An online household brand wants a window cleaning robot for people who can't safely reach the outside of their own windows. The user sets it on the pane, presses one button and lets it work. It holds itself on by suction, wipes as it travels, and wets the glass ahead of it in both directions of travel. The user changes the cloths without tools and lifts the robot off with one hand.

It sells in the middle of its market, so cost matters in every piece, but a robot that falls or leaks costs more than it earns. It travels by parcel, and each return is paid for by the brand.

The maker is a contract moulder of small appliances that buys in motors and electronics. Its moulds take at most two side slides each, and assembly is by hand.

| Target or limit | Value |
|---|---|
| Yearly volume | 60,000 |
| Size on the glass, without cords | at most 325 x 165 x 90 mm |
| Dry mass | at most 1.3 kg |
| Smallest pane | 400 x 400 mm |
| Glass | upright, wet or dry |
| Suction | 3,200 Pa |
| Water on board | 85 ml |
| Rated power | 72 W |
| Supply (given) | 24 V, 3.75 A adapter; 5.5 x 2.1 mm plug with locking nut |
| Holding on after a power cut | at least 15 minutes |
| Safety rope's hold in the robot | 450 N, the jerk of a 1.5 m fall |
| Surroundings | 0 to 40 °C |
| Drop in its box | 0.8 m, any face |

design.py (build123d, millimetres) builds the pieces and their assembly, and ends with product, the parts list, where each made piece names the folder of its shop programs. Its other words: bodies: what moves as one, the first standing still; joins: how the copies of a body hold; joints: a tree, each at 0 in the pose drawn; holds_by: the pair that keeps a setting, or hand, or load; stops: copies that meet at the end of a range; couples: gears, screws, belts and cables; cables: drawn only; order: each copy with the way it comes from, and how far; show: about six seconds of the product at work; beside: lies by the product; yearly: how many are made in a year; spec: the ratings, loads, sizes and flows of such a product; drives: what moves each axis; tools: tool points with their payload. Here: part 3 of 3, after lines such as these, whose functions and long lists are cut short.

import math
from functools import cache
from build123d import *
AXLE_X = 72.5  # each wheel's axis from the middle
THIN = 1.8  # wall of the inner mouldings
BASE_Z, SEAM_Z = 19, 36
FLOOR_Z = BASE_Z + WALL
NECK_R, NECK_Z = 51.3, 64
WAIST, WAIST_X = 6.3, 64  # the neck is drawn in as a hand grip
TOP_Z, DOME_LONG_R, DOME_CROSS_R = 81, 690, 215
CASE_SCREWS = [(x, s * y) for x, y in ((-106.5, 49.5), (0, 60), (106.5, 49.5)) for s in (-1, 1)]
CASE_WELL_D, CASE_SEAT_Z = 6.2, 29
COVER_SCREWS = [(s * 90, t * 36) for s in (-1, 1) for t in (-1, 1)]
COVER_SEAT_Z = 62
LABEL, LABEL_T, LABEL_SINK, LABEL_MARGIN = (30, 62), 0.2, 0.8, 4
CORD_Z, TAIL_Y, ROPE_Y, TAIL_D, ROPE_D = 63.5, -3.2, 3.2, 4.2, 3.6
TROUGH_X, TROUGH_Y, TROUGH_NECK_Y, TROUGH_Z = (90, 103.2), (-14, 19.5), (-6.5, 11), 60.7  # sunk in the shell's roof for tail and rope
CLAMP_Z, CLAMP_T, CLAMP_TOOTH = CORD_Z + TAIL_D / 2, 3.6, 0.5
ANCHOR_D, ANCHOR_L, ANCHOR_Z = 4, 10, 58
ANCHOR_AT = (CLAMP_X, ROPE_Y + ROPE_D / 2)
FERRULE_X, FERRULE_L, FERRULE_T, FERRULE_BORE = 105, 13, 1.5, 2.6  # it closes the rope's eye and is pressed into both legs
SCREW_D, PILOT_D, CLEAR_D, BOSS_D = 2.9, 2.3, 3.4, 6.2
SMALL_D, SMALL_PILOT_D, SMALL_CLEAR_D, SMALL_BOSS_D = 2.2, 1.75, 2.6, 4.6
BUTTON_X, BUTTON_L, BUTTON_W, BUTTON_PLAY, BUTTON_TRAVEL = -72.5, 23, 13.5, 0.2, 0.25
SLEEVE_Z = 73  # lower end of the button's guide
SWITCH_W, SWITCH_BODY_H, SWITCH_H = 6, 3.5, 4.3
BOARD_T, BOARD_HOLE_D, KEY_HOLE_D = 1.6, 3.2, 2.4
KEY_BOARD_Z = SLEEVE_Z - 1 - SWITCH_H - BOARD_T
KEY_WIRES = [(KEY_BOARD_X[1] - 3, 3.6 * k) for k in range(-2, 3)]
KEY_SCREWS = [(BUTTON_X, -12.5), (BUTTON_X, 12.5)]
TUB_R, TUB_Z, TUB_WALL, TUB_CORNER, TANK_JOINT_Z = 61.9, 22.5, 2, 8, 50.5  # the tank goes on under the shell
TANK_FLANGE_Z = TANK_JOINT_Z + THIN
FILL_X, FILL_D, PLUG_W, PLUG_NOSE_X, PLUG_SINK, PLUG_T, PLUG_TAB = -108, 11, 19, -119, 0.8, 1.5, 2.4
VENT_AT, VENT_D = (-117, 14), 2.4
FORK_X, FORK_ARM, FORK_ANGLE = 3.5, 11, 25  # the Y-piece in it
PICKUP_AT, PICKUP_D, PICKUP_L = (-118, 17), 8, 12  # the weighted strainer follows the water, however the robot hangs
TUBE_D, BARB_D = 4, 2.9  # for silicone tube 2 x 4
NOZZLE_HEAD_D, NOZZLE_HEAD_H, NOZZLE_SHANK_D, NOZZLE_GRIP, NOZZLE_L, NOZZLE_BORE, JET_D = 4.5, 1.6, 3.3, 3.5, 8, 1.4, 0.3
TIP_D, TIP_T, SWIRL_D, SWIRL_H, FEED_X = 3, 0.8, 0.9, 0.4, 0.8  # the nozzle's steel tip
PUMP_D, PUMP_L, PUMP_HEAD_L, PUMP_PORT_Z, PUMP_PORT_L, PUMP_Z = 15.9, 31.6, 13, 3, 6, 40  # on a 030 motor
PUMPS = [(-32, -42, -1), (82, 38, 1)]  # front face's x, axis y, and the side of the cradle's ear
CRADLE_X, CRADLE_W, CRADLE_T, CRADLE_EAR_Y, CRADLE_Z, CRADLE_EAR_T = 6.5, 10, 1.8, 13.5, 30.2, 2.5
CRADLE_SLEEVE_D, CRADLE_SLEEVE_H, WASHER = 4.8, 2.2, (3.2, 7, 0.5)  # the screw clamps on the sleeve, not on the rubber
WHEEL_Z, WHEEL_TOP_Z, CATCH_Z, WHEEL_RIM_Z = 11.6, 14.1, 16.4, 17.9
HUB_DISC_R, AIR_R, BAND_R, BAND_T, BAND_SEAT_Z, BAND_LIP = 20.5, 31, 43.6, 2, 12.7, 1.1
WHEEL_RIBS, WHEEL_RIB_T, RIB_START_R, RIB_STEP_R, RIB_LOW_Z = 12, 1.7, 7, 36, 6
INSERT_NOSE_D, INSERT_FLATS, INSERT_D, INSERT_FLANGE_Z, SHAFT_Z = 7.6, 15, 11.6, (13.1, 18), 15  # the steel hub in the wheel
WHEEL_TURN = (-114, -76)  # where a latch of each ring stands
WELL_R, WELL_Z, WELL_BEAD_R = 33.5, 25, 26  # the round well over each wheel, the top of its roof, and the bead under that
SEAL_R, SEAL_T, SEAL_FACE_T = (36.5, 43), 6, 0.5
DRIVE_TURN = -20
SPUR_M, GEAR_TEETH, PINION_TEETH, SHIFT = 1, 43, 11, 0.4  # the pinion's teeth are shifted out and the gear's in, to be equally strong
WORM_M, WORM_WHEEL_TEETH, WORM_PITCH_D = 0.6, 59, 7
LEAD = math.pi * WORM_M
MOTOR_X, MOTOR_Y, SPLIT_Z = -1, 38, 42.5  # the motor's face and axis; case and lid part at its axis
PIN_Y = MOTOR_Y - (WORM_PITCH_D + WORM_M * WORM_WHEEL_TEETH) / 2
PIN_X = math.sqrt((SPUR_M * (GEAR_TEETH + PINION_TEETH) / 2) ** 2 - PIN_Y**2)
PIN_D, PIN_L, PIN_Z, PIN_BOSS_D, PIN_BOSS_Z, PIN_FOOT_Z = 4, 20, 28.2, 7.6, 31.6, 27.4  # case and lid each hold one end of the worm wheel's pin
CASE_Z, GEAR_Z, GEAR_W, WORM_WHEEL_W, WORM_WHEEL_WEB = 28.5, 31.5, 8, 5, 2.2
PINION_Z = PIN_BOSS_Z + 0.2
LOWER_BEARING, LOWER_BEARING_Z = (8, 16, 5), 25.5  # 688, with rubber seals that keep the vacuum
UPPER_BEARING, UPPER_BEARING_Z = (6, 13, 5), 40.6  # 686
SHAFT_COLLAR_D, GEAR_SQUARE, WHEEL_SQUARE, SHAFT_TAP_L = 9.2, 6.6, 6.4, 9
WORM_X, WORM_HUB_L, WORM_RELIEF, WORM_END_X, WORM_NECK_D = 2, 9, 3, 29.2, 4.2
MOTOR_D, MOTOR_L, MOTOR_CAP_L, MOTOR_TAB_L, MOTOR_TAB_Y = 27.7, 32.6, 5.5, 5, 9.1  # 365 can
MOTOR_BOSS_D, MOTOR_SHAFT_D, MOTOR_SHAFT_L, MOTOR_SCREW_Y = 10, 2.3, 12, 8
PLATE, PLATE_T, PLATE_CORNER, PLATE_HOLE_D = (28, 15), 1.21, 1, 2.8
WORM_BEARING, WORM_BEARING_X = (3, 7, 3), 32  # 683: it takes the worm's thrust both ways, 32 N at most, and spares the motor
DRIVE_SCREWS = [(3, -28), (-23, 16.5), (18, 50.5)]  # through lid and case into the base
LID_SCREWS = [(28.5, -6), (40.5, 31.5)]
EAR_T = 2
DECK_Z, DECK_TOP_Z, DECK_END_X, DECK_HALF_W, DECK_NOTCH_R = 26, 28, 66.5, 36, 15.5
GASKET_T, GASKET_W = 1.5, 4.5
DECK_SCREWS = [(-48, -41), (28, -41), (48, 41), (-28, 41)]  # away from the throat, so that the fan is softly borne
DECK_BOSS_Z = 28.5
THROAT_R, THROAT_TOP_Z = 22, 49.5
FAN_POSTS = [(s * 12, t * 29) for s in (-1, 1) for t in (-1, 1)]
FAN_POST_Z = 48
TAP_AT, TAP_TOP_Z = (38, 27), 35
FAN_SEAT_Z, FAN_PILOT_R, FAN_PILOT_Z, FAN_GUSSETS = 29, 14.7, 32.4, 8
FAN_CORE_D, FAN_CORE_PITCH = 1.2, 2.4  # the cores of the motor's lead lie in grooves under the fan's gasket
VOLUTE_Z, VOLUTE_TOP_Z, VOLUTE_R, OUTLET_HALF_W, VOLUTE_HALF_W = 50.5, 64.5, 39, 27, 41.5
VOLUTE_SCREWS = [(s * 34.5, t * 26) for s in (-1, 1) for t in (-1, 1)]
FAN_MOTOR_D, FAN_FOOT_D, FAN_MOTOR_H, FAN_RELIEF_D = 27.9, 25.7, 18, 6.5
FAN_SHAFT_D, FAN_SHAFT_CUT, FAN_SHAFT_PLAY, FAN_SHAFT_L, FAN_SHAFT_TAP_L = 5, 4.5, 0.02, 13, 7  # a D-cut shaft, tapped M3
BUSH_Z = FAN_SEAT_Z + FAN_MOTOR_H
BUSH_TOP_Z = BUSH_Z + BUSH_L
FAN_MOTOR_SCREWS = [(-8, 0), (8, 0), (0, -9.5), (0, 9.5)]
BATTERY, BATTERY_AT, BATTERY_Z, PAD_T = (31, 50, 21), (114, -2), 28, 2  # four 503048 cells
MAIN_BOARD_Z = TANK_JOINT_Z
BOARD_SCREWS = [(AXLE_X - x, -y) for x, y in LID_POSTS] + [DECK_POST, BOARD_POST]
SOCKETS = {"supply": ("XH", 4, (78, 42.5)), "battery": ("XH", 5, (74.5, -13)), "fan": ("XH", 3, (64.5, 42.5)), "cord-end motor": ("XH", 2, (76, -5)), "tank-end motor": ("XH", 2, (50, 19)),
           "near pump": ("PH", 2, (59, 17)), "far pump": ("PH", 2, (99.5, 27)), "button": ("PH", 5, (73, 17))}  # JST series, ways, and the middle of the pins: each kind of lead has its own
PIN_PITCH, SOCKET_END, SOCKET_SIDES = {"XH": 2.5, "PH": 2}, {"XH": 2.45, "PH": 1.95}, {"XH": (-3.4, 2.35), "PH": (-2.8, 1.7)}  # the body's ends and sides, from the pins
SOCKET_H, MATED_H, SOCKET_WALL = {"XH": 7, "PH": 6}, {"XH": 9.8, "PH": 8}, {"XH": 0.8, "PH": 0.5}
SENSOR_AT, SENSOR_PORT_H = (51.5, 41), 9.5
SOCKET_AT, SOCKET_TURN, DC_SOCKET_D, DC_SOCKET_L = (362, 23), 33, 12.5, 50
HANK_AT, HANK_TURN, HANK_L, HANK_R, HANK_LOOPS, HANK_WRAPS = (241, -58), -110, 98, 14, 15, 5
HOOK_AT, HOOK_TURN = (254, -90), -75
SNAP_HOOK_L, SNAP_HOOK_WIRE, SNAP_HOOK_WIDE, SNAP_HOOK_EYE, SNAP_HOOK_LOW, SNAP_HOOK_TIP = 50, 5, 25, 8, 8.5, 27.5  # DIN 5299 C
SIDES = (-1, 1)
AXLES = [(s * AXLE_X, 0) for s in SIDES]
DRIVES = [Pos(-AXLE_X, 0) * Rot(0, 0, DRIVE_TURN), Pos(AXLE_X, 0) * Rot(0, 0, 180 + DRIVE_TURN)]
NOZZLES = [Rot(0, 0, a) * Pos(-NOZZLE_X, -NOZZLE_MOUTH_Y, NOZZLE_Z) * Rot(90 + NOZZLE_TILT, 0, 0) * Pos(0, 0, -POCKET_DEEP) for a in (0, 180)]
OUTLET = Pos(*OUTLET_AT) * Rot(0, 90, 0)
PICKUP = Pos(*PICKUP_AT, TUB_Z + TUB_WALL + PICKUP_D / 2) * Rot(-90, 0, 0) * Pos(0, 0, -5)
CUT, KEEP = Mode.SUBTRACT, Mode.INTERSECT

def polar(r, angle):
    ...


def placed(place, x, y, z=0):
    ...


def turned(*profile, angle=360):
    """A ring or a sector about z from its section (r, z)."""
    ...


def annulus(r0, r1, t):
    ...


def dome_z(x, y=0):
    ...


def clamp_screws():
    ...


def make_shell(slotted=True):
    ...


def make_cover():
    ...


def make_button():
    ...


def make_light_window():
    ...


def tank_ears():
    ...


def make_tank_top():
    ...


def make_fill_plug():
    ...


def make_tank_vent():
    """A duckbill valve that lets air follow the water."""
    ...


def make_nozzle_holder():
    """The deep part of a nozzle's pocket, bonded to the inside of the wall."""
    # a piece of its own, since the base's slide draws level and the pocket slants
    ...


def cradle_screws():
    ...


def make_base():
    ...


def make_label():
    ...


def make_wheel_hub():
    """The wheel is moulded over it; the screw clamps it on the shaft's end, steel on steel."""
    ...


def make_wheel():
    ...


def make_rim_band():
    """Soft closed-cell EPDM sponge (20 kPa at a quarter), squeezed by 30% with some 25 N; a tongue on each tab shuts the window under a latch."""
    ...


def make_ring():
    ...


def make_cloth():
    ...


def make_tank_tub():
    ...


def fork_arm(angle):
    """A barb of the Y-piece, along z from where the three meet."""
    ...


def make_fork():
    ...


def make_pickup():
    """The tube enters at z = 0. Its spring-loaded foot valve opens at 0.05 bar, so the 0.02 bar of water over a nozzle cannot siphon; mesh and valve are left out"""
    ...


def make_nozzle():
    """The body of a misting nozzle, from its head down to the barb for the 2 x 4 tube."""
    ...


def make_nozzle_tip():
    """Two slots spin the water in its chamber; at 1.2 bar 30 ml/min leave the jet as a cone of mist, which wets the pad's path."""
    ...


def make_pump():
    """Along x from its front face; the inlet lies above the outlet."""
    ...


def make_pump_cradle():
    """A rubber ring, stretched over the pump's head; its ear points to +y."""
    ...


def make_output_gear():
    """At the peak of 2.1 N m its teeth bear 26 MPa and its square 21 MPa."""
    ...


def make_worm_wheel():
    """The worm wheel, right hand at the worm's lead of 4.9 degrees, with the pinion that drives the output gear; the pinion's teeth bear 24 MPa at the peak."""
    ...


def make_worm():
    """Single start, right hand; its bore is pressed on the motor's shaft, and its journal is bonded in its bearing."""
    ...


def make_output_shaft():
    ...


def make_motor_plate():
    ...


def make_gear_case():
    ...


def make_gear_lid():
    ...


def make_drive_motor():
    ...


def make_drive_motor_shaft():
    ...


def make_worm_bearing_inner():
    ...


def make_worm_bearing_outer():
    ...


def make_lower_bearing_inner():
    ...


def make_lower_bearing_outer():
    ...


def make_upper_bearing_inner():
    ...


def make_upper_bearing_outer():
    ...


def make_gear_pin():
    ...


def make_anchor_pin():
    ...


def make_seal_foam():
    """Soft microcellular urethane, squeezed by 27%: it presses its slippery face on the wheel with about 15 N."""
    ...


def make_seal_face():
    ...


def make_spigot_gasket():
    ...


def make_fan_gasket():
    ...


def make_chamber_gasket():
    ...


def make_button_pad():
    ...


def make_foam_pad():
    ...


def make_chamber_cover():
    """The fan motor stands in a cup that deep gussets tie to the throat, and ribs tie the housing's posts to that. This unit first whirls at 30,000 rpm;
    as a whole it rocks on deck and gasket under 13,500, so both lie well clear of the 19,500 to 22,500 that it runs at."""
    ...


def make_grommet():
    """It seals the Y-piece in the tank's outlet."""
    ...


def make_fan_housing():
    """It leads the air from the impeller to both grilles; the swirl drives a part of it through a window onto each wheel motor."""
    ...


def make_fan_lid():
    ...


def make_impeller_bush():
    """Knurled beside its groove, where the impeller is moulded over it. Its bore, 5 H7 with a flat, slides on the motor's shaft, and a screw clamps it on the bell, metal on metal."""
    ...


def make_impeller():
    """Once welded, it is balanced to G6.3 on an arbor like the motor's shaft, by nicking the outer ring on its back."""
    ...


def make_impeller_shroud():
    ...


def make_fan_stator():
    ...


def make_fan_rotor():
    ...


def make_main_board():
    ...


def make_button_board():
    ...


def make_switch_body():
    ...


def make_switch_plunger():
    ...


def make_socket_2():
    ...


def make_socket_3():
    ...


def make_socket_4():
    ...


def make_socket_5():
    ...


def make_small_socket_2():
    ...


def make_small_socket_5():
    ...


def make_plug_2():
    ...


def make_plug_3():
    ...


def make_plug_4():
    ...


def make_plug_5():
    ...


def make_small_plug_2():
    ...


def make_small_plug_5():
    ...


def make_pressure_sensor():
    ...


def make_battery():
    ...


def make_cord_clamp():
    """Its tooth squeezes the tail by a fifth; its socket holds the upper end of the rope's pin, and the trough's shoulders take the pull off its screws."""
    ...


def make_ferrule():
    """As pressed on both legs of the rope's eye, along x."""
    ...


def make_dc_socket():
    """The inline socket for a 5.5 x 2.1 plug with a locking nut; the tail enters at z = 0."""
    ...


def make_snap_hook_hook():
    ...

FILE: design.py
def make_snap_hook_gate():
    with BuildPart() as gate:
        with Locations(((SNAP_HOOK_EYE + SNAP_HOOK_WIRE) / 2, 0, SNAP_HOOK_LOW)):
            with Locations((0, 0, -SNAP_HOOK_WIRE / 2)):
                Cylinder(SNAP_HOOK_WIRE / 2, SNAP_HOOK_TIP - SNAP_HOOK_LOW + 1.34 * SNAP_HOOK_WIRE, align=(Align.CENTER, Align.CENTER, Align.MIN))
            Box(2 * SNAP_HOOK_WIRE, 0.4 * SNAP_HOOK_WIRE, 1.56 * SNAP_HOOK_WIRE, mode=Mode.SUBTRACT)  # fork round the rivet
            with Locations((0, 0, SNAP_HOOK_TIP - SNAP_HOOK_LOW - 0.15 * SNAP_HOOK_WIRE)):
                Box(2 * SNAP_HOOK_WIRE, 0.4 * SNAP_HOOK_WIRE, 2 * SNAP_HOOK_WIRE, align=(Align.CENTER, Align.CENTER, Align.MIN), mode=Mode.SUBTRACT)  # fork round the hook's end
            with Locations(Location((0, 0, 0), (90, 0, 0))):
                Cylinder(0.175 * SNAP_HOOK_WIRE, SNAP_HOOK_WIRE)  # rivet
            with Locations(Location((0, 0, SNAP_HOOK_TIP - SNAP_HOOK_LOW + 0.45 * SNAP_HOOK_WIRE), (90, 0, 0))):
                Cylinder(0.15 * SNAP_HOOK_WIRE, SNAP_HOOK_WIRE * 0.95)  # pin that hooks into the notch
    return gate.part


# Fasteners

def screw(d, length, head_d, head_h, point, recess):
    """The head stands on z = 0 and the shank points down."""
    with BuildPart() as part:
        add(turned((0, -length), (d / 2 - point[0], -length), (d / 2, point[1] - length), (d / 2, 0), (head_d / 2, 0), (head_d / 2, head_h * 0.4), (head_d * 0.42, head_h * 0.8), (head_d * 0.28, head_h), (0, head_h)))
        with BuildSketch(Plane.XY.offset(head_h)):
            if recess:
                RegularPolygon(recess / 2, 6, major_radius=False)
            else:
                Rectangle(head_d / 2, head_d / 8)
                Rectangle(head_d / 8, head_d / 2)
        extrude(amount=-head_h * 0.6, mode=CUT)
    return part.part


def make_screw():
    return screw(SCREW_D, 9.5, 5.5, 2.4, (1.15, 2.3), 0)


def make_long_screw():
    return screw(SCREW_D, 13, 5.5, 2.4, (1.15, 2.3), 0)


def make_small_screw():
    return screw(SMALL_D, 6.5, 4.2, 1.8, (0.9, 1.8), 0)


def make_motor_screw():
    return screw(2.5, 4, 5, 2.1, (0.3, 0.3), 0)


def make_fan_screw():
    return screw(3, 6, 5.6, 2.4, (0.35, 0.35), 0)


def make_wheel_screw():
    return screw(4, 10, 7.6, 2.2, (0.45, 0.5), 2.5)


def make_washer():
    return annulus(WASHER[0] / 2, WASHER[1] / 2, WASHER[2])


# Where the copies stand

UPSIDE_DOWN = Rot(180, 0, 0)
WHEELS = [Pos(x, y) * Rot(0, 0, a) for (x, y), a in zip(AXLES, WHEEL_TURN)]
MOTORS = [d * Pos(MOTOR_X, MOTOR_Y, SPLIT_Z) * Rot(0, 90, 0) * Rot(0, 0, 90) for d in DRIVES]
PUMP_PLACES = [Pos(x, y, PUMP_Z) for x, y, _ in PUMPS]
BOARD_TOP_Z = MAIN_BOARD_Z + BOARD_T
HOOK = Pos(*HOOK_AT, SNAP_HOOK_WIRE / 2) * Rot(0, 0, HOOK_TURN) * Rot(0, 90, 0) * Rot(0, 0, 90)
DC_SOCKET = Pos(*SOCKET_AT, DC_SOCKET_D / 2) * Rot(0, 0, SOCKET_TURN) * Rot(0, 90, 0)


def gear_turns(k):
    """How the worm wheel and the worm of a drive stand when their teeth mesh."""
    centres = math.degrees(math.atan2(PIN_Y, PIN_X))
    output = WHEEL_TURN[k] - DRIVE_TURN - 180 * k
    wheel = centres + 180 + 180 / PINION_TEETH - (output - centres) * GEAR_TEETH / PINION_TEETH
    tooth_x = PIN_X - math.radians(wheel - 90) * WORM_M * WORM_WHEEL_TEETH / 2
    first_gap_x = WORM_X + WORM_HUB_L + WORM_RELIEF - 1
    return wheel % 360, (270 - 360 * (tooth_x - first_gap_x) / LEAD) % 360


WORM_WHEELS = [d * Pos(PIN_X, PIN_Y, PINION_Z) * Rot(0, 0, gear_turns(k)[0]) for k, d in enumerate(DRIVES)]
WORMS = [d * Pos(WORM_X, MOTOR_Y, SPLIT_Z) * Rot(0, 90, 0) * Rot(0, 0, gear_turns(k)[1]) for k, d in enumerate(DRIVES)]


def socket_places(*kind):
    return [Pos(*at, BOARD_TOP_Z) for series, ways, at in SOCKETS.values() if (series, ways) == kind]


def standing(places, z, turn=Location()):
    return [Pos(x, y, z) * turn for x, y in places]


if __name__ == "__main__":
    screw_9, screw_13, screw_6 = make_screw(), make_long_screw(), make_small_screw()
    assembly = Compound(children=[
        Location() * make_base(),  # Base tray-1
        Location() * make_shell(),  # Shell-1
        Location() * make_cover(),  # Top cover-1
        Location() * make_button(),  # Button-1
        Location() * make_light_window(),  # Light window-1
        Pos(0, 0, BASE_Z + LABEL_SINK - LABEL_T) * make_label(),  # Rating label-1
        Location() * make_tank_top(),  # Tank top-1
        Location() * make_tank_tub(),  # Tank tub-1
        Location() * make_fill_plug(),  # Fill plug-1
        Pos(*VENT_AT, dome_z(*VENT_AT) - 0.5) * make_tank_vent(),  # Tank vent-1
        OUTLET * make_grommet(),  # Tank grommet-1
        OUTLET * make_fork(),  # Y-piece-1
        PICKUP * make_pickup(),  # Weighted strainer-1
        *[place * make_nozzle_holder() for place in NOZZLES],  # Nozzle holder
        *[place * make_nozzle() for place in NOZZLES],  # Nozzle
        *[place * Pos(0, 0, NOZZLE_HEAD_H - TIP_T) * make_nozzle_tip() for place in NOZZLES],  # Nozzle tip
        *[place * make_pump() for place in PUMP_PLACES],  # Water pump
        *[Pos(x + CRADLE_X, y, PUMP_Z) * Rot(0, 0, 90 - 90 * side) * make_pump_cradle() for x, y, side in PUMPS],  # Pump cradle
        *[place * make_wheel() for place in WHEELS],  # Wheel
        *[place * make_wheel_hub() for place in WHEELS],  # Wheel hub

        *[place * Pos(0, 0, BAND_SEAT_Z - BAND_T) * make_rim_band() for place in WHEELS],  # Rim band
        *[place * make_ring() for place in WHEELS],  # Cleaning ring
        *[place * make_cloth() for place in WHEELS],  # Cloth
        *[place * Pos(0, 0, WHEEL_Z) * UPSIDE_DOWN * make_wheel_screw() for place in WHEELS],  # Wheel screw, nylon patch
        *[place * make_seal_face() for place in standing(AXLES, WHEEL_TOP_Z)],  # Sliding seal face
        *[place * make_seal_foam() for place in standing(AXLES, WHEEL_TOP_Z + SEAL_FACE_T)],  # Sliding seal foam
        *[place * make_spigot_gasket() for place in standing(AXLES, WELL_Z)],  # Gear case gasket
        *[drive * make_gear_case() for drive in DRIVES],  # Gear case
        *[drive * make_gear_lid() for drive in DRIVES],  # Gear case lid
        *[place * Pos(0, 0, SHAFT_Z) * make_output_shaft() for place in WHEELS],  # Output shaft
        *[place * Pos(0, 0, GEAR_Z) * make_output_gear() for place in WHEELS],  # Output gear
        *[place * make_lower_bearing_inner() for place in standing(AXLES, LOWER_BEARING_Z)],  # Lower bearing inner ring
        *[place * make_lower_bearing_outer() for place in standing(AXLES, LOWER_BEARING_Z)],  # Lower bearing outer ring
        *[place * make_upper_bearing_inner() for place in standing(AXLES, UPPER_BEARING_Z)],  # Upper bearing inner ring
        *[place * make_upper_bearing_outer() for place in standing(AXLES, UPPER_BEARING_Z)],  # Upper bearing outer ring
        *[drive * Pos(PIN_X, PIN_Y, PIN_Z) * make_gear_pin() for drive in DRIVES],  # Gear pin
        *[place * make_worm_wheel() for place in WORM_WHEELS],  # Worm wheel
        *[place * make_worm() for place in WORMS],  # Worm
        *[place * Pos(0, 0, WORM_BEARING_X - WORM_X) * make_worm_bearing_inner() for place in WORMS],  # Worm bearing inner ring
        *[place * Pos(0, 0, WORM_BEARING_X - WORM_X) * make_worm_bearing_outer() for place in WORMS],  # Worm bearing outer ring
        *[place * make_drive_motor() for place in MOTORS],  # Drive motor
        *[place * make_drive_motor_shaft() for place in MOTORS],  # Drive motor shaft
        *[place * make_motor_plate() for place in MOTORS],  # Motor plate
        *[place * Pos(s * MOTOR_SCREW_Y, 0, PLATE_T) * make_motor_screw() for place in MOTORS for s in SIDES],  # Motor screw, thread lock
        *[drive * place * screw_9 for drive in DRIVES for place in standing(LID_SCREWS, SPLIT_Z + EAR_T)],  # Gear lid screw
        *[drive * place * screw_13 for drive in DRIVES for place in standing(DRIVE_SCREWS, SPLIT_Z + EAR_T)],  # Drive screw
        Pos(0, 0, DECK_Z - GASKET_T) * make_chamber_gasket(),  # Chamber gasket-1
        Location() * make_chamber_cover(),  # Vacuum chamber cover-1
        *[place * screw_9 for place in standing(DECK_SCREWS, DECK_BOSS_Z + THIN)],  # Chamber screw
        Pos(0, 0, FAN_SEAT_Z) * make_fan_stator(),  # Fan motor stator-1
        Pos(0, 0, FAN_SEAT_Z) * make_fan_rotor(),  # Fan motor rotor-1
        *[place * make_fan_screw() for place in standing(FAN_MOTOR_SCREWS, DECK_Z, UPSIDE_DOWN)],  # Fan motor screw, nylon patch
        Pos(0, 0, VOLUTE_Z - GASKET_T) * make_fan_gasket(),  # Fan gasket-1
        Location() * make_fan_housing(),  # Fan housing-1
        *[place * screw_9 for place in standing(FAN_POSTS, FAN_POST_Z + 1.6)],  # Fan housing screw
        Location() * make_impeller(),  # Impeller-1
        Location() * make_impeller_shroud(),  # Impeller shroud-1
        Pos(0, 0, BUSH_Z) * make_impeller_bush(),  # Impeller bush-1
        Pos(0, 0, BUSH_TOP_Z) * make_washer(),  # Impeller washer-1
        Pos(0, 0, BUSH_TOP_Z + WASHER[2]) * make_fan_screw(),  # Impeller screw, nylon patch-1
        Location() * make_fan_lid(),  # Fan lid-1
        *[place * screw_9 for place in standing(VOLUTE_SCREWS, VOLUTE_TOP_Z + EAR_T)],  # Fan lid screw
        *[place * make_washer() for place in standing(cradle_screws(), CRADLE_Z + CRADLE_SLEEVE_H)],  # Pump washer
        *[place * screw_9 for place in standing(cradle_screws(), CRADLE_Z + CRADLE_SLEEVE_H + WASHER[2])],  # Pump screw
        *[place * screw_9 for place in standing(tank_ears(), TANK_FLANGE_Z)],  # Tank screw
        Pos(-AXLE_X - 48, 0, FLOOR_Z) * make_foam_pad(),  # Foam pad-1
        Pos(BATTERY_AT[0] + 3.5, BATTERY_AT[1], BATTERY_Z - PAD_T) * make_foam_pad(),  # Foam pad-2
        Pos(*BATTERY_AT, BATTERY_Z + BATTERY[2]) * make_foam_pad(),  # Foam pad-3
        Pos(*BATTERY_AT, BATTERY_Z) * make_battery(),  # Battery-1
        Pos(0, 0, MAIN_BOARD_Z) * make_main_board(),  # Main board-1
        *[place * screw_9 for place in standing(BOARD_SCREWS, BOARD_TOP_Z)],  # Main board screw
        *[place * make_socket_2() for place in socket_places("XH", 2)],  # Socket 2-way
        *[place * make_socket_3() for place in socket_places("XH", 3)],  # Socket 3-way
        *[place * make_socket_4() for place in socket_places("XH", 4)],  # Socket 4-way
        *[place * make_socket_5() for place in socket_places("XH", 5)],  # Socket 5-way
        *[place * make_small_socket_2() for place in socket_places("PH", 2)],  # Small socket 2-way
        *[place * make_small_socket_5() for place in socket_places("PH", 5)],  # Small socket 5-way
        *[place * make_plug_2() for place in socket_places("XH", 2)],  # Plug 2-way
        *[place * make_plug_3() for place in socket_places("XH", 3)],  # Plug 3-way
        *[place * make_plug_4() for place in socket_places("XH", 4)],  # Plug 4-way
        *[place * make_plug_5() for place in socket_places("XH", 5)],  # Plug 5-way
        *[place * make_small_plug_2() for place in socket_places("PH", 2)],  # Small plug 2-way
        *[place * make_small_plug_5() for place in socket_places("PH", 5)],  # Small plug 5-way
        Pos(*SENSOR_AT, BOARD_TOP_Z) * make_pressure_sensor(),  # Pressure sensor-1
        Pos(0, 0, KEY_BOARD_Z) * make_button_board(),  # Button board-1
        Pos(BUTTON_X, 0, KEY_BOARD_Z + BOARD_T) * make_switch_body(),  # Tact switch body-1
        Pos(BUTTON_X, 0, KEY_BOARD_Z + BOARD_T) * make_switch_plunger(),  # Tact switch plunger-1
        Pos(BUTTON_X, 0, KEY_BOARD_Z + BOARD_T + SWITCH_H) * make_button_pad(),  # Button pad-1
        *[place * screw_6 for place in standing(KEY_SCREWS, KEY_BOARD_Z, UPSIDE_DOWN)],  # Button board screw
        Location() * make_cord_clamp(),  # Cord clamp-1
        *[place * screw_6 for place in standing(clamp_screws(), CLAMP_Z + THIN)],  # Cord clamp screw
        *[place * screw_9 for place in standing(COVER_SCREWS, COVER_SEAT_Z - THIN, UPSIDE_DOWN)],  # Cover screw
        *[place * screw_9 for place in standing(CASE_SCREWS, CASE_SEAT_Z, UPSIDE_DOWN)],  # Case screw
        Pos(*ANCHOR_AT, ANCHOR_Z) * make_anchor_pin(),  # Rope anchor pin-1
        Pos(FERRULE_X, ANCHOR_AT[1], CORD_Z) * make_ferrule(),  # Rope ferrule-1
        DC_SOCKET * make_dc_socket(),  # DC inline socket-1
        HOOK * make_snap_hook_hook(),  # Snap hook-1
        HOOK * make_snap_hook_gate(),  # Snap hook gate-1
    ])


# Leads, tubes and the rope; a tube ends at the tip of the barb that it is pushed over

def lead(d, finish, *corners):
    """A lead that starts and ends at the outer corners and rounds those between."""
    points = [Vector(c) for c in corners]
    ways = [(b - a).normalized() for a, b in zip(points, points[1:])]
    stops = [points[0], *[(a + b) / 2 for a, b in zip(points[1:], points[2:-1])], points[-1]]
    return {"d": d, "finish": finish, "through": [["housing", [round(v, 2) for v in p], [round(v, 3) for v in w]] for p, w in zip(stops, ways)]}


def into(name, pin=0, rise=7):
    """The last two corners of a lead that comes down into a plug."""
    series, _, (x, y) = SOCKETS[name]
    return [(x + pin * PIN_PITCH[series], y, BOARD_TOP_Z + MATED_H[series] + up) for up in (rise, 0)]


def loom(d, cores, socket, rise, *corners):
    """Cores that run together, each shifted off the corners, and end on the socket's pins in turn."""
    return [lead(d, f"{colour} plastic", *[Vector(c) + Vector(shift) for c in corners], *into(socket, k - (len(cores) - 1) / 2, rise)) for k, (colour, shift) in enumerate(cores)]


def motor_leads():
    leads = []
    for k, drive in enumerate(DRIVES):
        for s, colour in zip(SIDES, ("red plastic", "black plastic")):
            x = MOTOR_X - MOTOR_L - MOTOR_TAB_L + 1.2
            rise = [placed(drive, x, MOTOR_Y + s * MOTOR_TAB_Y, SPLIT_Z + 1.4), placed(drive, x + 1.5 * (s < 0), MOTOR_Y + s * MOTOR_TAB_Y, 49.5 - s), placed(drive, x + 1.5 + s, 24 + 2 * s, 56 + s * 0.7)]
            way = [(-75, 20 + s * 0.8, 60), (-48, 20 + s * 0.8, 69), (0, 20 + s * 0.8, 69), (36, 18 + s * 0.8, 69), *into("tank-end motor", s / 2)] if k == 0 else [(87, -14 + s, 68), *into("cord-end motor", s / 2)]
            leads.append(lead(1.2, colour, *rise, *way))
    return leads


def fan_leads():
    """From the motor's foot up the throat, clear of the bell, and out through the grooves in its rim."""
    low, high, leads = FAN_SEAT_Z + 2, THROAT_TOP_Z - FAN_CORE_D / 2, []
    for k, colour in zip((-1, 0, 1), ("red", "yellow", "black")):
        x = k * FAN_CORE_PITCH
        leads.append(lead(FAN_CORE_D, f"{colour} plastic", (x, FAN_FOOT_D / 2 - 0.3, low), (x, 18.3, low), (x, 18.3, high - 8), (x, 18.3, high), (x, 26, high), (x, 37 - 1.3 * k, high - 0.5), (20, 37 - 1.3 * k, 48),
                          (39, 39 - 1.3 * k, 48), (40, 37 - 1.3 * k, 62), (48, 33 - 1.3 * k, 71), *into("fan", k, 8)))
    return leads


def pump_port(k, up, back=0):
    x, y, _ = PUMPS[k]
    return x - PUMP_PORT_L - back, y, PUMP_Z + up * PUMP_PORT_Z


def water_tubes():
    tubes = [lead(TUBE_D, "clear", pump_port(k, -1), placed(NOZZLES[k], 0, 0, -NOZZLE_L - (12.5, 16)[k]), placed(NOZZLES[k], 0, 0, -NOZZLE_L)) for k in (0, 1)]
    inside, near, far = [[placed(OUTLET * fork_arm(angle), 0, 0, FORK_ARM + run) for run in (0, 9)] for angle in (180, FORK_ANGLE, -FORK_ANGLE)]
    return tubes + [lead(3, "clear", *inside, (-122, -12, 33), placed(PICKUP, 0, 0, -9), placed(PICKUP, 0, 0, 0)),
                    lead(TUBE_D, "clear", *near, (-64, -35, 34), (-53, -39, 44), pump_port(0, 1, 6), pump_port(0, 1)),
                    lead(TUBE_D, "clear", *far, (-62, -30, 55), (-58, 0, 56), (-54, 30, 57), (-40, 44, 52), (-20, 46, 43), (30, 46, 43), pump_port(1, 1, 22), pump_port(1, 1))]


def rope():
    """Through the ferrule, round the anchor pin and back, out through the neck, round the waist of the hank, through its loops and to the hook; the knot at the hook is left out"""
    hank = Pos(*HANK_AT, HANK_R + ROPE_D) * Rot(0, 0, HANK_TURN)
    on = lambda along, r, angle: placed(hank, along, *polar(r, angle))
    bend, mouth = (ANCHOR_D + ROPE_D) / 2 + 0.2, FERRULE_X - ANCHOR_AT[0] - 2
    leg = [(mouth + FERRULE_L + 3, ROPE_D / 2), (mouth + 4, ROPE_D / 2), (mouth, ROPE_D / 2), (0.3 * bend, bend), (-0.4 * bend, bend), (-bend, 0.4 * bend)]
    eye = [placed(Pos(*ANCHOR_AT, CORD_Z), x, y) for x, y in leg + [(x, -y) for x, y in leg[::-1]]]
    out = [*eye, (146, ROPE_Y, CORD_Z), (160, 3, 68), (205, -3, 59), (262, 10, 55), (305, 20, 49), (285, -15, 45), on(-24, 24, 70)]
    wraps = [on(-14 + k * (ROPE_D + 0.2) / 8, (HANK_R + 1.5) * 1.08, 110 + 45 * k) for k in range(8 * HANK_WRAPS)]
    loops = []
    for k in range(HANK_LOOPS):
        angle, end, waist = 110 + k * 166, HANK_L / 2 - 3.2 * (k % 4), HANK_R - 2.6 - 3.4 * (k % 2)
        for way in (1, -1):
            side = angle + 90 * (1 - way)
            loops += [on(way * 14, waist, side), on(way * (end - 27), HANK_R + 2, side + 12), on(way * end, HANK_R - 2, side + 20), on(way * end, HANK_R - 2, side + 200), on(way * (end - 27), HANK_R + 2, side + 192), on(way * 14, waist, side + 180)][k == 0 and way == 1:]
    return lead(ROPE_D, "grey fabric", *out, *wraps, *loops, on(20, HANK_R + 6, -20), placed(HOOK, 0, 0, -SNAP_HOOK_WIRE / 2))


def both(*names):
    return [f"{name}-{k}" for name in names for k in (1, 2)]


def several(name, count, first=1):
    return [f"{name}-{k}" for k in range(first, first + count)]


def put(copies, way=(0, 0, 1), travel=70):
    return {"put": [copies] if isinstance(copies, str) else copies, "from": [round(v, 4) for v in way], "travel": travel}


def made(folder, material, finish, **more):
    return {"folder": folder, "material": material, "finish": finish, **more}


def bought(name, material, finish, grams, **more):
    return {"bought": name, "material": material, "finish": finish, "grams": grams, **more}


def tapped(d, pitch, places, z0, z1, male=False):
    return [{"male": male, "d": d, "pitch": pitch, "from": [x, y, z0], "to": [x, y, z1]} for x, y in places]


def drive_steps(k):
    """Worm, teeth and pin get 2 g of PAO grease with PTFE before the lid goes on."""
    n, along = k + 1, polar(1, DRIVE_TURN + 180 * k) + (0,)
    return [{"group": f"motor {n}", "steps": [
                {"put": [f"Drive motor-{n}", f"Drive motor shaft-{n}"]}, put(f"Motor plate-{n}", along, 20), put(several("Motor screw, thread lock", 2, 2 * k + 1), along, 20),
                put(f"Worm-{n}", along, 20), put([f"Worm bearing outer ring-{n}", f"Worm bearing inner ring-{n}"], along, 10)]},
            {"group": f"drive {n}", "steps": [
                {"put": [f"Gear case-{n}"]}, put([f"Lower bearing outer ring-{n}", f"Lower bearing inner ring-{n}"]), put(f"Gear pin-{n}"), put(f"Output shaft-{n}"), put(f"Output gear-{n}"),
                put(f"Worm wheel-{n}"), put(f"@motor {n}"), put([f"Upper bearing outer ring-{n}", f"Upper bearing inner ring-{n}"]), put(f"Gear case lid-{n}"), put(several("Gear lid screw", 2, 2 * k + 1))]},
            {"group": f"pump {n}", "steps": [{"put": [f"Water pump-{n}"]}, put(f"Pump cradle-{n}", (-1, 0, 0), 25)]},
            {"group": f"jet {n}", "steps": [{"put": [f"Nozzle holder-{n}"]}, put([f"Nozzle-{n}", f"Nozzle tip-{n}"], Plane(NOZZLES[k]).z_dir, 30)]},
            {"group": f"wheel {n}", "steps": [{"put": [f"Wheel hub-{n}"]}, put(f"Wheel-{n}"), put(f"Rim band-{n}", DOWN)]},
            {"group": f"mop {n}", "steps": [{"put": [f"Cleaning ring-{n}"]}, {"put": [f"Cloth-{n}"], "in_place": "opened"}]}]


DOWN = (0, 0, -1)
ENDS = ("tank-end", "cord-end")
KINDS = sorted({(series, ways) for series, ways, _ in SOCKETS.values()})
SOCKET_NAME, PLUG_NAME = {"XH": "Socket", "PH": "Small socket"}, {"XH": "Plug", "PH": "Small plug"}
MATED = [(f"{SOCKET_NAME[series]} {n}-way-{k + 1}", f"{PLUG_NAME[series]} {n}-way-{k + 1}") for series, n in KINDS for k in range(len(socket_places(series, n)))]
CONTACT_AMPS = {"XH": 3, "PH": 2}
WHITE, GREY, BLACK, BLUE = "#f1f1ef plastic", "#9b9da1 plastic", "black plastic", "#2c3f68 plastic"
DRIVE_MOTOR = "small brushed DC motor 365, 24 V, 9000 rpm, with suppression capacitors"
FAN_MOTOR = "brushless outrunner fan motor 2209, 4 poles, 24 V 48 W, 1650 KV, 0.2 ohm, on two ball bearings, ground D-cut shaft 5 f6, tapped M3"
MISTER = "pressure-swirl misting nozzle, 0.3 jet, 30 ml/min at 1.2 bar, 70 degree cone, barb for 2 mm bore tube"
SWITCH = "tactile switch 6 x 6 x 4.3, surface-mount, 1.6 N"
SNAP_HOOK = "snap hook DIN 5299 C 50 x 5, zinc steel, 100 kg"
SUPPLY_CORES = [("black", (0, -0.7, -0.7)), ("black", (0, -0.7, 0.7)), ("red", (0, 0.7, 0.7)), ("red", (0, 0.7, -0.7))]
PUMP_CORES = [("red", (0, -0.4, -0.4)), ("black", (0, 0.4, 0.4))]
BATTERY_CORES = [(colour, (k - 2, 0, k - 2)) for k, colour in enumerate(("red", "red", "white", "black", "black"))]
WHEEL_PEAK, FALL_NEWTONS = 2.1, 450  # N m; and the jerk on the rope after a fall of 1.5 m
SWING = 150  # a wheel's turn in one step of the walk

product = {
    "name": "Twin-pad window cleaning robot",
    "yearly": 60000,
    "pieces": {
        "Base tray": made("base_tray", "ABS", GREY),
        "Shell": made("shell", "ABS", WHITE),
        "Top cover": made("top_cover", "ABS", WHITE),
        "Button": made("button", "ABS", "#b4b5b7 plastic"),
        "Button pad": made("button_pad", "foam", "black rubber"),
        "Light window": made("light_window", "PC", "#45484c plastic"),
        "Rating label": made("rating_label", "PET", "#dfe2ea plastic"),
        "Tank top": made("tank_top", "PC", BLUE),
        "Tank tub": made("tank_tub", "PC", BLUE),
        "Fill plug": made("fill_plug", "silicone", "#a9abb0 plastic"),
        "Tank vent": bought("miniature duckbill valve, silicone, for a 2.4 hole", "silicone", "#1c2236 plastic", 0.05),
        "Tank grommet": bought("sealing grommet, silicone, for a 6 hole, bore 2.6", "silicone", "black rubber", 0.2),
        "Y-piece": bought("Y hose connector for 2 mm bore tube", "PP", "white plastic", 0.2),
        "Weighted strainer": bought("weighted pickup filter 8 x 12 with spring-loaded foot valve (0.05 bar), 100 micron mesh, barb for 2 mm bore tube", "stainless steel 316", "stainless steel", 4.1),
        "Nozzle holder": made("nozzle_holder", "ABS", GREY),
        "Nozzle": bought(MISTER, "ABS", BLACK, 0.06),
        "Nozzle tip": bought(MISTER, "stainless steel 316", "stainless steel", 0.04),
        "Water pump": bought("micro diaphragm water pump 030, 5 V 1 W, 80 ml/min free, 2 bar shut", "plastic and steel", "#d9d6c8 plastic", 16),
        "Pump cradle": made("pump_cradle", "silicone", "black rubber"),
        "Wheel": made("wheel", "ABS", WHITE),
        "Wheel hub": made("wheel_hub", "sintered stainless steel", "stainless steel"),
        "Rim band": made("rim_band", "foam", GREY),
        "Cleaning ring": made("cleaning_ring", "acetal (POM)", WHITE),
        "Cloth": made("cloth", "fabric", "#77707a fabric"),
        "Sliding seal face": made("seal_face", "PET", "#dddddd plastic"),
        "Sliding seal foam": made("seal_foam", "foam", "black rubber"),
        "Gear case gasket": made("gear_case_gasket", "foam", "black rubber"),
        "Gear case": made("gear_case", "PA6-GF30", BLACK),
        "Gear case lid": made("gear_case_lid", "PA6-GF30", BLACK),
        "Output shaft": made("output_shaft", "stainless steel 303", "stainless steel", threads=tapped(4, 0.7, [(0, 0)], 0, SHAFT_TAP_L)),
        "Output gear": made("output_gear", "PA6", "#e6dfc6 plastic"),
        "Worm wheel": made("worm_wheel", "acetal (POM)", "white plastic"),
        "Worm": made("worm", "brass C360", "brass"),
        "Motor plate": made("motor_plate", "galvanised steel DX51D", "zinc steel"),
        "Lower bearing inner ring": {"bought": "BEARING 688"},
        "Lower bearing outer ring": {"bought": "BEARING 688"},
        "Upper bearing inner ring": {"bought": "BEARING 686"},
        "Upper bearing outer ring": {"bought": "BEARING 686"},
        "Gear pin": {"bought": f"ISO2338 {PIN_D}x{PIN_L}"},
        "Worm bearing inner ring": {"bought": "BEARING 683"},
        "Worm bearing outer ring": {"bought": "BEARING 683"},
        "Drive motor": bought(DRIVE_MOTOR, "steel", "zinc steel", 64, threads=tapped(2.5, 0.45, [(s * MOTOR_SCREW_Y, 0) for s in SIDES], 0, -3.5)),
        "Drive motor shaft": bought(DRIVE_MOTOR, "steel", "steel", 0.5),
        "Chamber gasket": made("chamber_gasket", "foam", "black rubber"),
        "Vacuum chamber cover": made("chamber_cover", "ABS", "#55575b plastic"),
        "Fan motor stator": bought(FAN_MOTOR, "copper on silicon steel", "copper", 24, threads=tapped(3, 0.5, FAN_MOTOR_SCREWS, 0, 3.6)),
        "Fan motor rotor": bought(FAN_MOTOR, "aluminium and steel", "steel", 19, threads=tapped(3, 0.5, [(0, 0)], FAN_MOTOR_H + FAN_SHAFT_L, FAN_MOTOR_H + FAN_SHAFT_L - FAN_SHAFT_TAP_L)),
        "Fan gasket": made("fan_gasket", "foam", "black rubber"),
        "Fan housing": made("fan_housing", "ABS", BLACK),
        "Fan lid": made("fan_lid", "ABS", BLACK),
        "Impeller": made("impeller", "PA6-GF30", "#33353a plastic"),
        "Impeller shroud": made("impeller_shroud", "PA6-GF30", "#33353a plastic"),
        "Impeller bush": made("impeller_bush", "brass C360", "brass"),
        "Foam pad": made("foam_pad", "foam", "black rubber"),
        "Battery": bought("lithium polymer pack 4S, 14.8 V, 0.7 Ah, 5 C, with protection and balancing board and 10k thermistor", "lithium polymer cells", "#2f62b5 plastic", 64),
        "Main board": made("main_board", "FR4", "green plastic"),
        "Button board": made("button_board", "FR4", "green plastic"),
        **{f"{SOCKET_NAME[s]} {n}-way": bought(f"JST {s} header B{n}B-{s}, {CONTACT_AMPS[s]} A", "PA66", "white plastic", 0.05 * CONTACT_AMPS[s] * n) for s, n in KINDS},
        **{f"{PLUG_NAME[s]} {n}-way": bought(f"JST {s} plug, {n} ways, with crimp contacts, {CONTACT_AMPS[s]} A", "PA66", "white plastic", 0.04 * CONTACT_AMPS[s] * n) for s, n in KINDS},
        "Pressure sensor": bought("pressure sensor XGZP6859D, -10 to 0 kPa, I2C", "PPS", BLACK, 0.4),
        "Tact switch body": bought(SWITCH, "pa6", BLACK, 0.25),
        "Tact switch plunger": bought(SWITCH, "pom", "grey plastic", 0.03),
        "Cord clamp": made("cord_clamp", "PA6-GF30", BLACK),
        "Rope anchor pin": {"bought": f"ISO2338 {ANCHOR_D}x{ANCHOR_L}"},
        "Rope ferrule": bought("oval rope ferrule, aluminium, for 3.6 cord, pressed", "aluminium", "aluminium", 1.1),
        "DC inline socket": bought("inline DC socket 5.5 x 2.1 with locking thread, 24 V 5 A, moulded on its lead", "PVC and brass", "#85848b plastic", 12),
        "Snap hook": bought(SNAP_HOOK, "mild steel", "zinc steel", 13.3),
        "Snap hook gate": bought(SNAP_HOOK, "mild steel", "zinc steel", 3.7),
        "Wheel screw, nylon patch": {"bought": "ISO7380 M4x10", "finish": "zinc steel"},
        "Motor screw, thread lock": {"bought": "ISO7045 M2.5x4"},
        "Fan motor screw, nylon patch": {"bought": "ISO7045 M3x6"},
        "Impeller screw, nylon patch": {"bought": "ISO7045 M3x6"},
        "Impeller washer": {"bought": "ISO7089 M3"},  # the impeller's well centres it
        "Pump washer": {"bought": "ISO7089 M3"},
        "Drive screw": {"bought": "TAPPING 2.9x13"},
        **{f"{name} screw": {"bought": "TAPPING 2.9x9.5"} for name in ("Gear lid", "Chamber", "Fan housing", "Fan lid", "Pump", "Tank", "Main board", "Cover", "Case")},
        **{f"{name} screw": {"bought": "TAPPING 2.2x6.5"} for name in ("Button board", "Cord clamp")},
    },
    "bodies": {
        "housing": ["Base tray-1", "Shell-1", "Top cover-1"],
        **{f"{end} wheel": [f"{name}-{k + 1}" for name in ("Wheel", "Wheel hub", "Rim band", "Cleaning ring", "Cloth", "Wheel screw, nylon patch", "Output shaft", "Output gear", "Lower bearing inner ring", "Upper bearing inner ring")]
           for k, end in enumerate(ENDS)},
        **{f"{end} worm wheel": [f"Worm wheel-{k + 1}"] for k, end in enumerate(ENDS)},
        **{f"{end} worm": [f"Worm-{k + 1}", f"Drive motor shaft-{k + 1}", f"Worm bearing inner ring-{k + 1}"] for k, end in enumerate(ENDS)},
        "fan": ["Impeller-1", "Impeller shroud-1", "Impeller bush-1", "Impeller washer-1", "Impeller screw, nylon patch-1", "Fan motor rotor-1"],
        "button": ["Button-1", "Button pad-1", "Tact switch plunger-1"],  # the pad gives another 0.6 before the switch clicks
    },
    "joins": [
        # The output gear, the inner rings and the gear pin are light push fits, held by flats, shoulders and blind holes
        # Foams and films are self-adhesive, the worm's journal takes retaining compound, and the welds are ultrasonic.
        *[[f"{a}-{n}", f"{b}-{n}", how] for n in (1, 2) for a, b, how in (
            ("Wheel", "Wheel hub", "overmould"), ("Rim band", "Wheel", "glue"), ("Cleaning ring", "Wheel", "snap"), ("Cloth", "Cleaning ring", "press"), ("Sliding seal face", "Sliding seal foam", "glue"),
            ("Output gear", "Output shaft", "press"), ("Lower bearing inner ring", "Output shaft", "press"), ("Upper bearing inner ring", "Output shaft", "press"),
            ("Lower bearing outer ring", "Gear case", "press"), ("Upper bearing outer ring", "Gear case lid", "press"), ("Gear pin", "Gear case", "press"),
            ("Worm", "Drive motor shaft", "press"), ("Worm bearing inner ring", "Worm", "glue"), ("Water pump", "Pump cradle", "press"), ("Nozzle", "Nozzle holder", "glue"), ("Nozzle tip", "Nozzle", "press"))],
        *[[copy, "Base tray-1", "glue"] for copy in both("Sliding seal foam", "Gear case gasket", "Foam pad", "Nozzle holder") + ["Rating label-1"]],
        *[["Battery-1", copy, "glue"] for copy in several("Foam pad", 2, 2)],
        ["Chamber gasket-1", "Vacuum chamber cover-1", "glue"], ["Fan gasket-1", "Fan housing-1", "glue"], ["Rope anchor pin-1", "Shell-1", "press"],
        ["Impeller-1", "Impeller bush-1", "overmould"],
        ["Impeller shroud-1", "Impeller-1", "weld"], ["Tank top-1", "Tank tub-1", "weld"], ["Fill plug-1", "Tank top-1", "press"], ["Tank vent-1", "Tank top-1", "press"],
        ["Tank grommet-1", "Tank tub-1", "press"], ["Y-piece-1", "Tank grommet-1", "press"],
        ["Weighted strainer-1", "Tank tub-1", "rests"],  # it hangs on its tube and falls to the lowest corner
        ["Light window-1", "Top cover-1", "glue"], ["Button pad-1", "Tact switch plunger-1", "glue"], ["Tact switch body-1", "Button board-1", "solder"], ["Pressure sensor-1", "Main board-1", "solder"],
        *[[socket, "Main board-1", "solder"] for socket, _ in MATED], *[[plug, socket, "press"] for socket, plug in MATED],
    ],
    "joints": [
        *[{"name": f"{end} wheel", "type": "hinge", "on": "housing", "moves": f"{end} wheel", "at": [*AXLES[k], LOWER_BEARING_Z], "axis": [0, 0, 1]} for k, end in enumerate(ENDS)],
        {"name": "fan", "type": "hinge", "on": "housing", "moves": "fan", "at": [0, 0, FAN_SEAT_Z], "axis": [0, 0, 1]},
        *[{"name": f"{end} worm wheel", "type": "hinge", "on": "housing", "moves": f"{end} worm wheel", "at": list(WORM_WHEELS[k].position), "axis": [0, 0, 1]} for k, end in enumerate(ENDS)],
        *[{"name": f"{end} worm", "type": "hinge", "on": "housing", "moves": f"{end} worm", "at": list(WORMS[k].position), "axis": [*polar(1, DRIVE_TURN + 180 * k), 0]} for k, end in enumerate(ENDS)],
        {"name": "button", "type": "slide", "on": "housing", "moves": "button", "at": [BUTTON_X, 0, SLEEVE_Z], "axis": [0, 0, -1], "range": [0, BUTTON_TRAVEL], "holds_by": "hand"},  # the switch's dome brings it back
    ],
    "stops": [{"joint": "button", "at": 0, "between": ["Button-1", "Top cover-1"]}],
    "couples": [
        *[{"follows": f"{end} worm wheel", "drive": f"{end} wheel", "ratio": -GEAR_TEETH / PINION_TEETH, "between": [f"Worm wheel-{k + 1}", f"Output gear-{k + 1}"]} for k, end in enumerate(ENDS)],
        *[{"follows": f"{end} worm", "drive": f"{end} worm wheel", "ratio": WORM_WHEEL_TEETH, "between": [f"Worm-{k + 1}", f"Worm wheel-{k + 1}"]} for k, end in enumerate(ENDS)],
    ],
    # A wheel: 231 : 1 at 51% efficiency (greased worm 53%, spur gears 96%), from 11 mN m at 6,600 rpm and 18 mN m at the driver's limit of 0.77 A. On upright glass
    # it needs, with the seal's 0.17 N m, 1.1 N m to swing the filled robot and 1.2 N m to spin its pad: 9.7 mN m and 0.42 A. The fan's air carries off the motor's 3 W of heat.
    # On the battery the driver holds 19,500 rpm down to 13.2 V: 2,400 Pa and 58 N for 26 W and 21 minutes. That carries the filled robot's 12.4 N from a friction of 0.22; wet cloths have 0.3.
    "drives": [
        *[{"joint": f"{end} wheel", "by": [f"Drive motor-{k + 1}", f"Drive motor shaft-{k + 1}"], "rated": 1.3, "peak": WHEEL_PEAK, "speed": 170} for k, end in enumerate(ENDS)],
        {"joint": "fan", "by": ["Fan motor stator-1", "Fan motor rotor-1"], "rated": 0.014, "peak": 0.015, "speed": 135000},
    ],
    "tools": [{"on": "Tank tub-1", "at": [PICKUP_AT[0], 0, TANK_JOINT_Z], "payload_kg": 0.085}],  # the water

    # Rails: 24 V 3.75 A from the adapter through the tail to J1, a fuse and a diode. Walking takes 2.9 A (fan 1.7, wheels 0.84, charger 0.25, pump and logic 0.1), and 3.6 A with both wheels stalled.
    # The 14.8 V pack on J2 takes over through its own fuse, a MOSFET and a second diode. That MOSFET latches itself on, and the fan's speed signal holds, through a reset
    # of the controller, which can only switch it off (a long press). An LT3652HV charges the pack with 0.3 A to 16.75 V in under 3 hours; it watches the thermistor and its own timer,
    # and gives way when the adapter sags. 5 V 2 A from a step-down converter feeds the pumps and the sounder, 3.3 V from that the logic.
    # Fan motor: DRV10983, 2 A, three-core lead to J3. Wheel motors: a DRV8870 each with a shunt, 0.77 A, two wires each to J4 and J5.
    # Pumps: a MOSFET and a diode each, 0.2 A, twin leads to J6 and J7. Button and light: five-core lead to J8. Pressure sensor: a tube from the chamber.
    # The supply and button leads have slack to lift the top by 100 and unplug it.
    # The gyroscope, radio and 100 dB sounder sit on the main board. It has no brakes, encoders or stop button: the button pauses the wheels and leaves the fan on.
    "cables": [
        lead(TAIL_D, "#85848b plastic", (TROUGH_X[0] + 1, TAIL_Y, CORD_Z), (138, TAIL_Y, CORD_Z), (165, -8, 65), (200, -9, 56), (240, -5, 43), (286, 0, 27), (322, 6, 8), placed(DC_SOCKET, 0, 0, -20), placed(DC_SOCKET, 0, 0, 0)),
        *loom(1.3, SUPPLY_CORES, "supply", 6, (TROUGH_X[0] + 1, TAIL_Y, CORD_Z), (86, TAIL_Y, CORD_Z + 0.5), (82, 2, 65), (55, 0, 65), (55, 10, 65), (84, 10, 65), (84, 21, 65), (78, 31, 68)),
        *loom(1.3, BATTERY_CORES, "battery", 8, (BATTERY_AT[0] - 9, BATTERY_AT[1] - BATTERY[1] / 2, 42), (105, -35, 44), (102, -29, 60), (88, -22, 66)),
        *fan_leads(),
        *motor_leads(),
        *loom(1, PUMP_CORES, "near pump", 7, (PUMPS[0][0] + PUMP_L, PUMPS[0][1], PUMP_Z), (14, -44, 41), (28, -45, 47), (36, -40, 57), (42, -28, 69), (54, 4, 69)),
        *loom(1, PUMP_CORES, "far pump", 3.5, (PUMPS[1][0] + PUMP_L, PUMPS[1][1], PUMP_Z), (118, 38.5, 41), (114, 38, 52), (108, 32, 58.5), (105, 28, 63)),
        *[lead(1, f"{colour} plastic", (x, y, KEY_BOARD_Z + BOARD_T), (x, y, KEY_BOARD_Z + 7), (-25, -22 + y / 3, 73), (12, -28 + y / 3, 72), (35, 8 + y / 3, 73), (62, 10 + y / 3, 73), *into("button", 2 - k, 9))
          for k, (colour, (x, y)) in enumerate(zip(("black", "white", "red", "green", "blue"), KEY_WIRES))],
        lead(TUBE_D, "clear", (*TAP_AT, TAP_TOP_Z), (*TAP_AT, 42), (41.5, 30, 52), (41, 27, 65), (42, 30, 71), (*SENSOR_AT, 69.5), (*SENSOR_AT, BOARD_TOP_Z + SENSOR_PORT_H)),
        *water_tubes(),
        rope(),
    ],
    "order": [  # tubes go on before the tank is welded, the tail and the rope's eye are laid in before the clamp, the top's two plugs just before the top
        *drive_steps(0), *drive_steps(1),
        {"group": "chamber", "steps": [
            {"put": ["Vacuum chamber cover-1"]}, put("Chamber gasket-1", DOWN), put(["Fan motor stator-1", "Fan motor rotor-1"]), put(several("Fan motor screw, nylon patch", 4), DOWN)]},
        {"group": "duct", "steps": [{"put": ["Fan housing-1"]}, put("Fan gasket-1", DOWN)]},
        {"group": "impeller", "steps": [{"put": ["Impeller bush-1"]}, put("Impeller-1"), put("Impeller shroud-1", DOWN)]},  # then it is balanced
        {"group": "tank", "steps": [{"put": ["Tank tub-1"]}, put("Tank grommet-1", (1, 0, 0), 20), put("Y-piece-1", (1, 0, 0), 20), put("Weighted strainer-1"), put("Tank top-1"), put("Tank vent-1"), put("Fill plug-1")]},
        {"group": "board", "steps": [{"put": ["Main board-1"]}, put([socket for socket, _ in MATED] + ["Pressure sensor-1"])]},
        {"group": "key", "steps": [{"put": ["Button board-1"]}, put(["Tact switch body-1", "Tact switch plunger-1"]), put("Button pad-1")]},
        {"group": "cover", "steps": [{"put": ["Top cover-1"]}, put(["Button-1", "Light window-1"], DOWN), put("@key", DOWN), put(both("Button board screw"), DOWN)]},
        {"group": "top", "steps": [{"put": ["Shell-1"]}, put("Rope anchor pin-1"), put("Rope ferrule-1"), put("Cord clamp-1"), put(both("Cord clamp screw")), put("@cover"), put(several("Cover screw", 4), DOWN)]},
        {"put": ["Base tray-1"]},
        *[put(f"@jet {k + 1}", (0, -side * 0.4, 1)) for k, side in enumerate(SIDES)],
        put(both("Sliding seal foam"), DOWN), put(both("Sliding seal face"), DOWN), put("Rating label-1", DOWN), put(both("Gear case gasket", "Foam pad")),
        put("@chamber"), put(several("Chamber screw", 4)),
        put("@drive 1"), put("@drive 2"), put(several("Drive screw", 6)),
        put("@pump 1"), put("@pump 2"), put(both("Pump washer")), put(both("Pump screw")),
        put("@duct"), put(several("Fan housing screw", 4)), put("@impeller"), put("Impeller washer-1"), put("Impeller screw, nylon patch-1"), put("Fan lid-1"), put(several("Fan lid screw", 4)),
        put("@tank"), put(both("Tank screw")),
        put("Battery-1"), put("Foam pad-3"), put("@board"), put(several("Main board screw", 4)), put([plug for _, plug in MATED]),
        put("@top"), put(several("Case screw", 6), DOWN),
        put("@wheel 1", DOWN), put("@wheel 2", DOWN), put(both("Wheel screw, nylon patch"), DOWN), put("@mop 1", DOWN), put("@mop 2", DOWN),
        put("DC inline socket-1"), put(["Snap hook-1", "Snap hook gate-1"]),
    ],
    "show": [
        {"move": {"button": BUTTON_TRAVEL}, "seconds": 0.3},
        {"move": {"button": 0, "fan": 720}, "light": True, "seconds": 0.5},
        {"move": {"tank-end wheel": SWING, "fan": 2160}, "seconds": 1, "steady": True},
        {"move": {"cord-end wheel": -SWING, "fan": 3600}, "seconds": 1, "steady": True},
        {"move": {"tank-end wheel": 2 * SWING, "fan": 5040}, "seconds": 1, "steady": True},
        {"move": {"cord-end wheel": -2 * SWING, "fan": 6480}, "seconds": 1, "steady": True},
        {"move": {"tank-end wheel": 540, "cord-end wheel": -540, "fan": 8640}, "seconds": 1.5, "steady": True},
    ],
    "beside": ["Snap hook-1", "Snap hook gate-1"],
    "spec": {"grams": 1180, "volts": 24, "watts": 72, "size": [None, None, TOP_Z], "celsius": [0, 40], "rpm": 22500,
             "loads": [*[{"joint": f"{end} wheel", "newton_metres": WHEEL_PEAK} for end in ENDS],
                       {"on": "Rope anchor pin-1", "newtons": FALL_NEWTONS, "way": [1, 0, 0], "at": [*ANCHOR_AT, CORD_Z]}],
             # The air comes in through the cloths; the water goes on from the Y-piece by the tubes and pumps.
             "flows": [*[{"of": "air", "bar": 0.032, "in": list(placed(wheel, *polar((HUB_DISC_R + AIR_R) / 2, 180 / WHEEL_RIBS), WHEEL_Z + 1)), "out": [0, side * (NECK_R - WAIST), VOLUTE_Z + 8]}
                         for side, wheel in zip(SIDES, WHEELS)],
                       {"of": "water", "bar": 0.01, "in": [FILL_X, 0, TANK_JOINT_Z], "out": list(placed(OUTLET * fork_arm(FORK_ANGLE), 0, 0, FORK_ARM - 1)), "bore": 1.2}]},
}
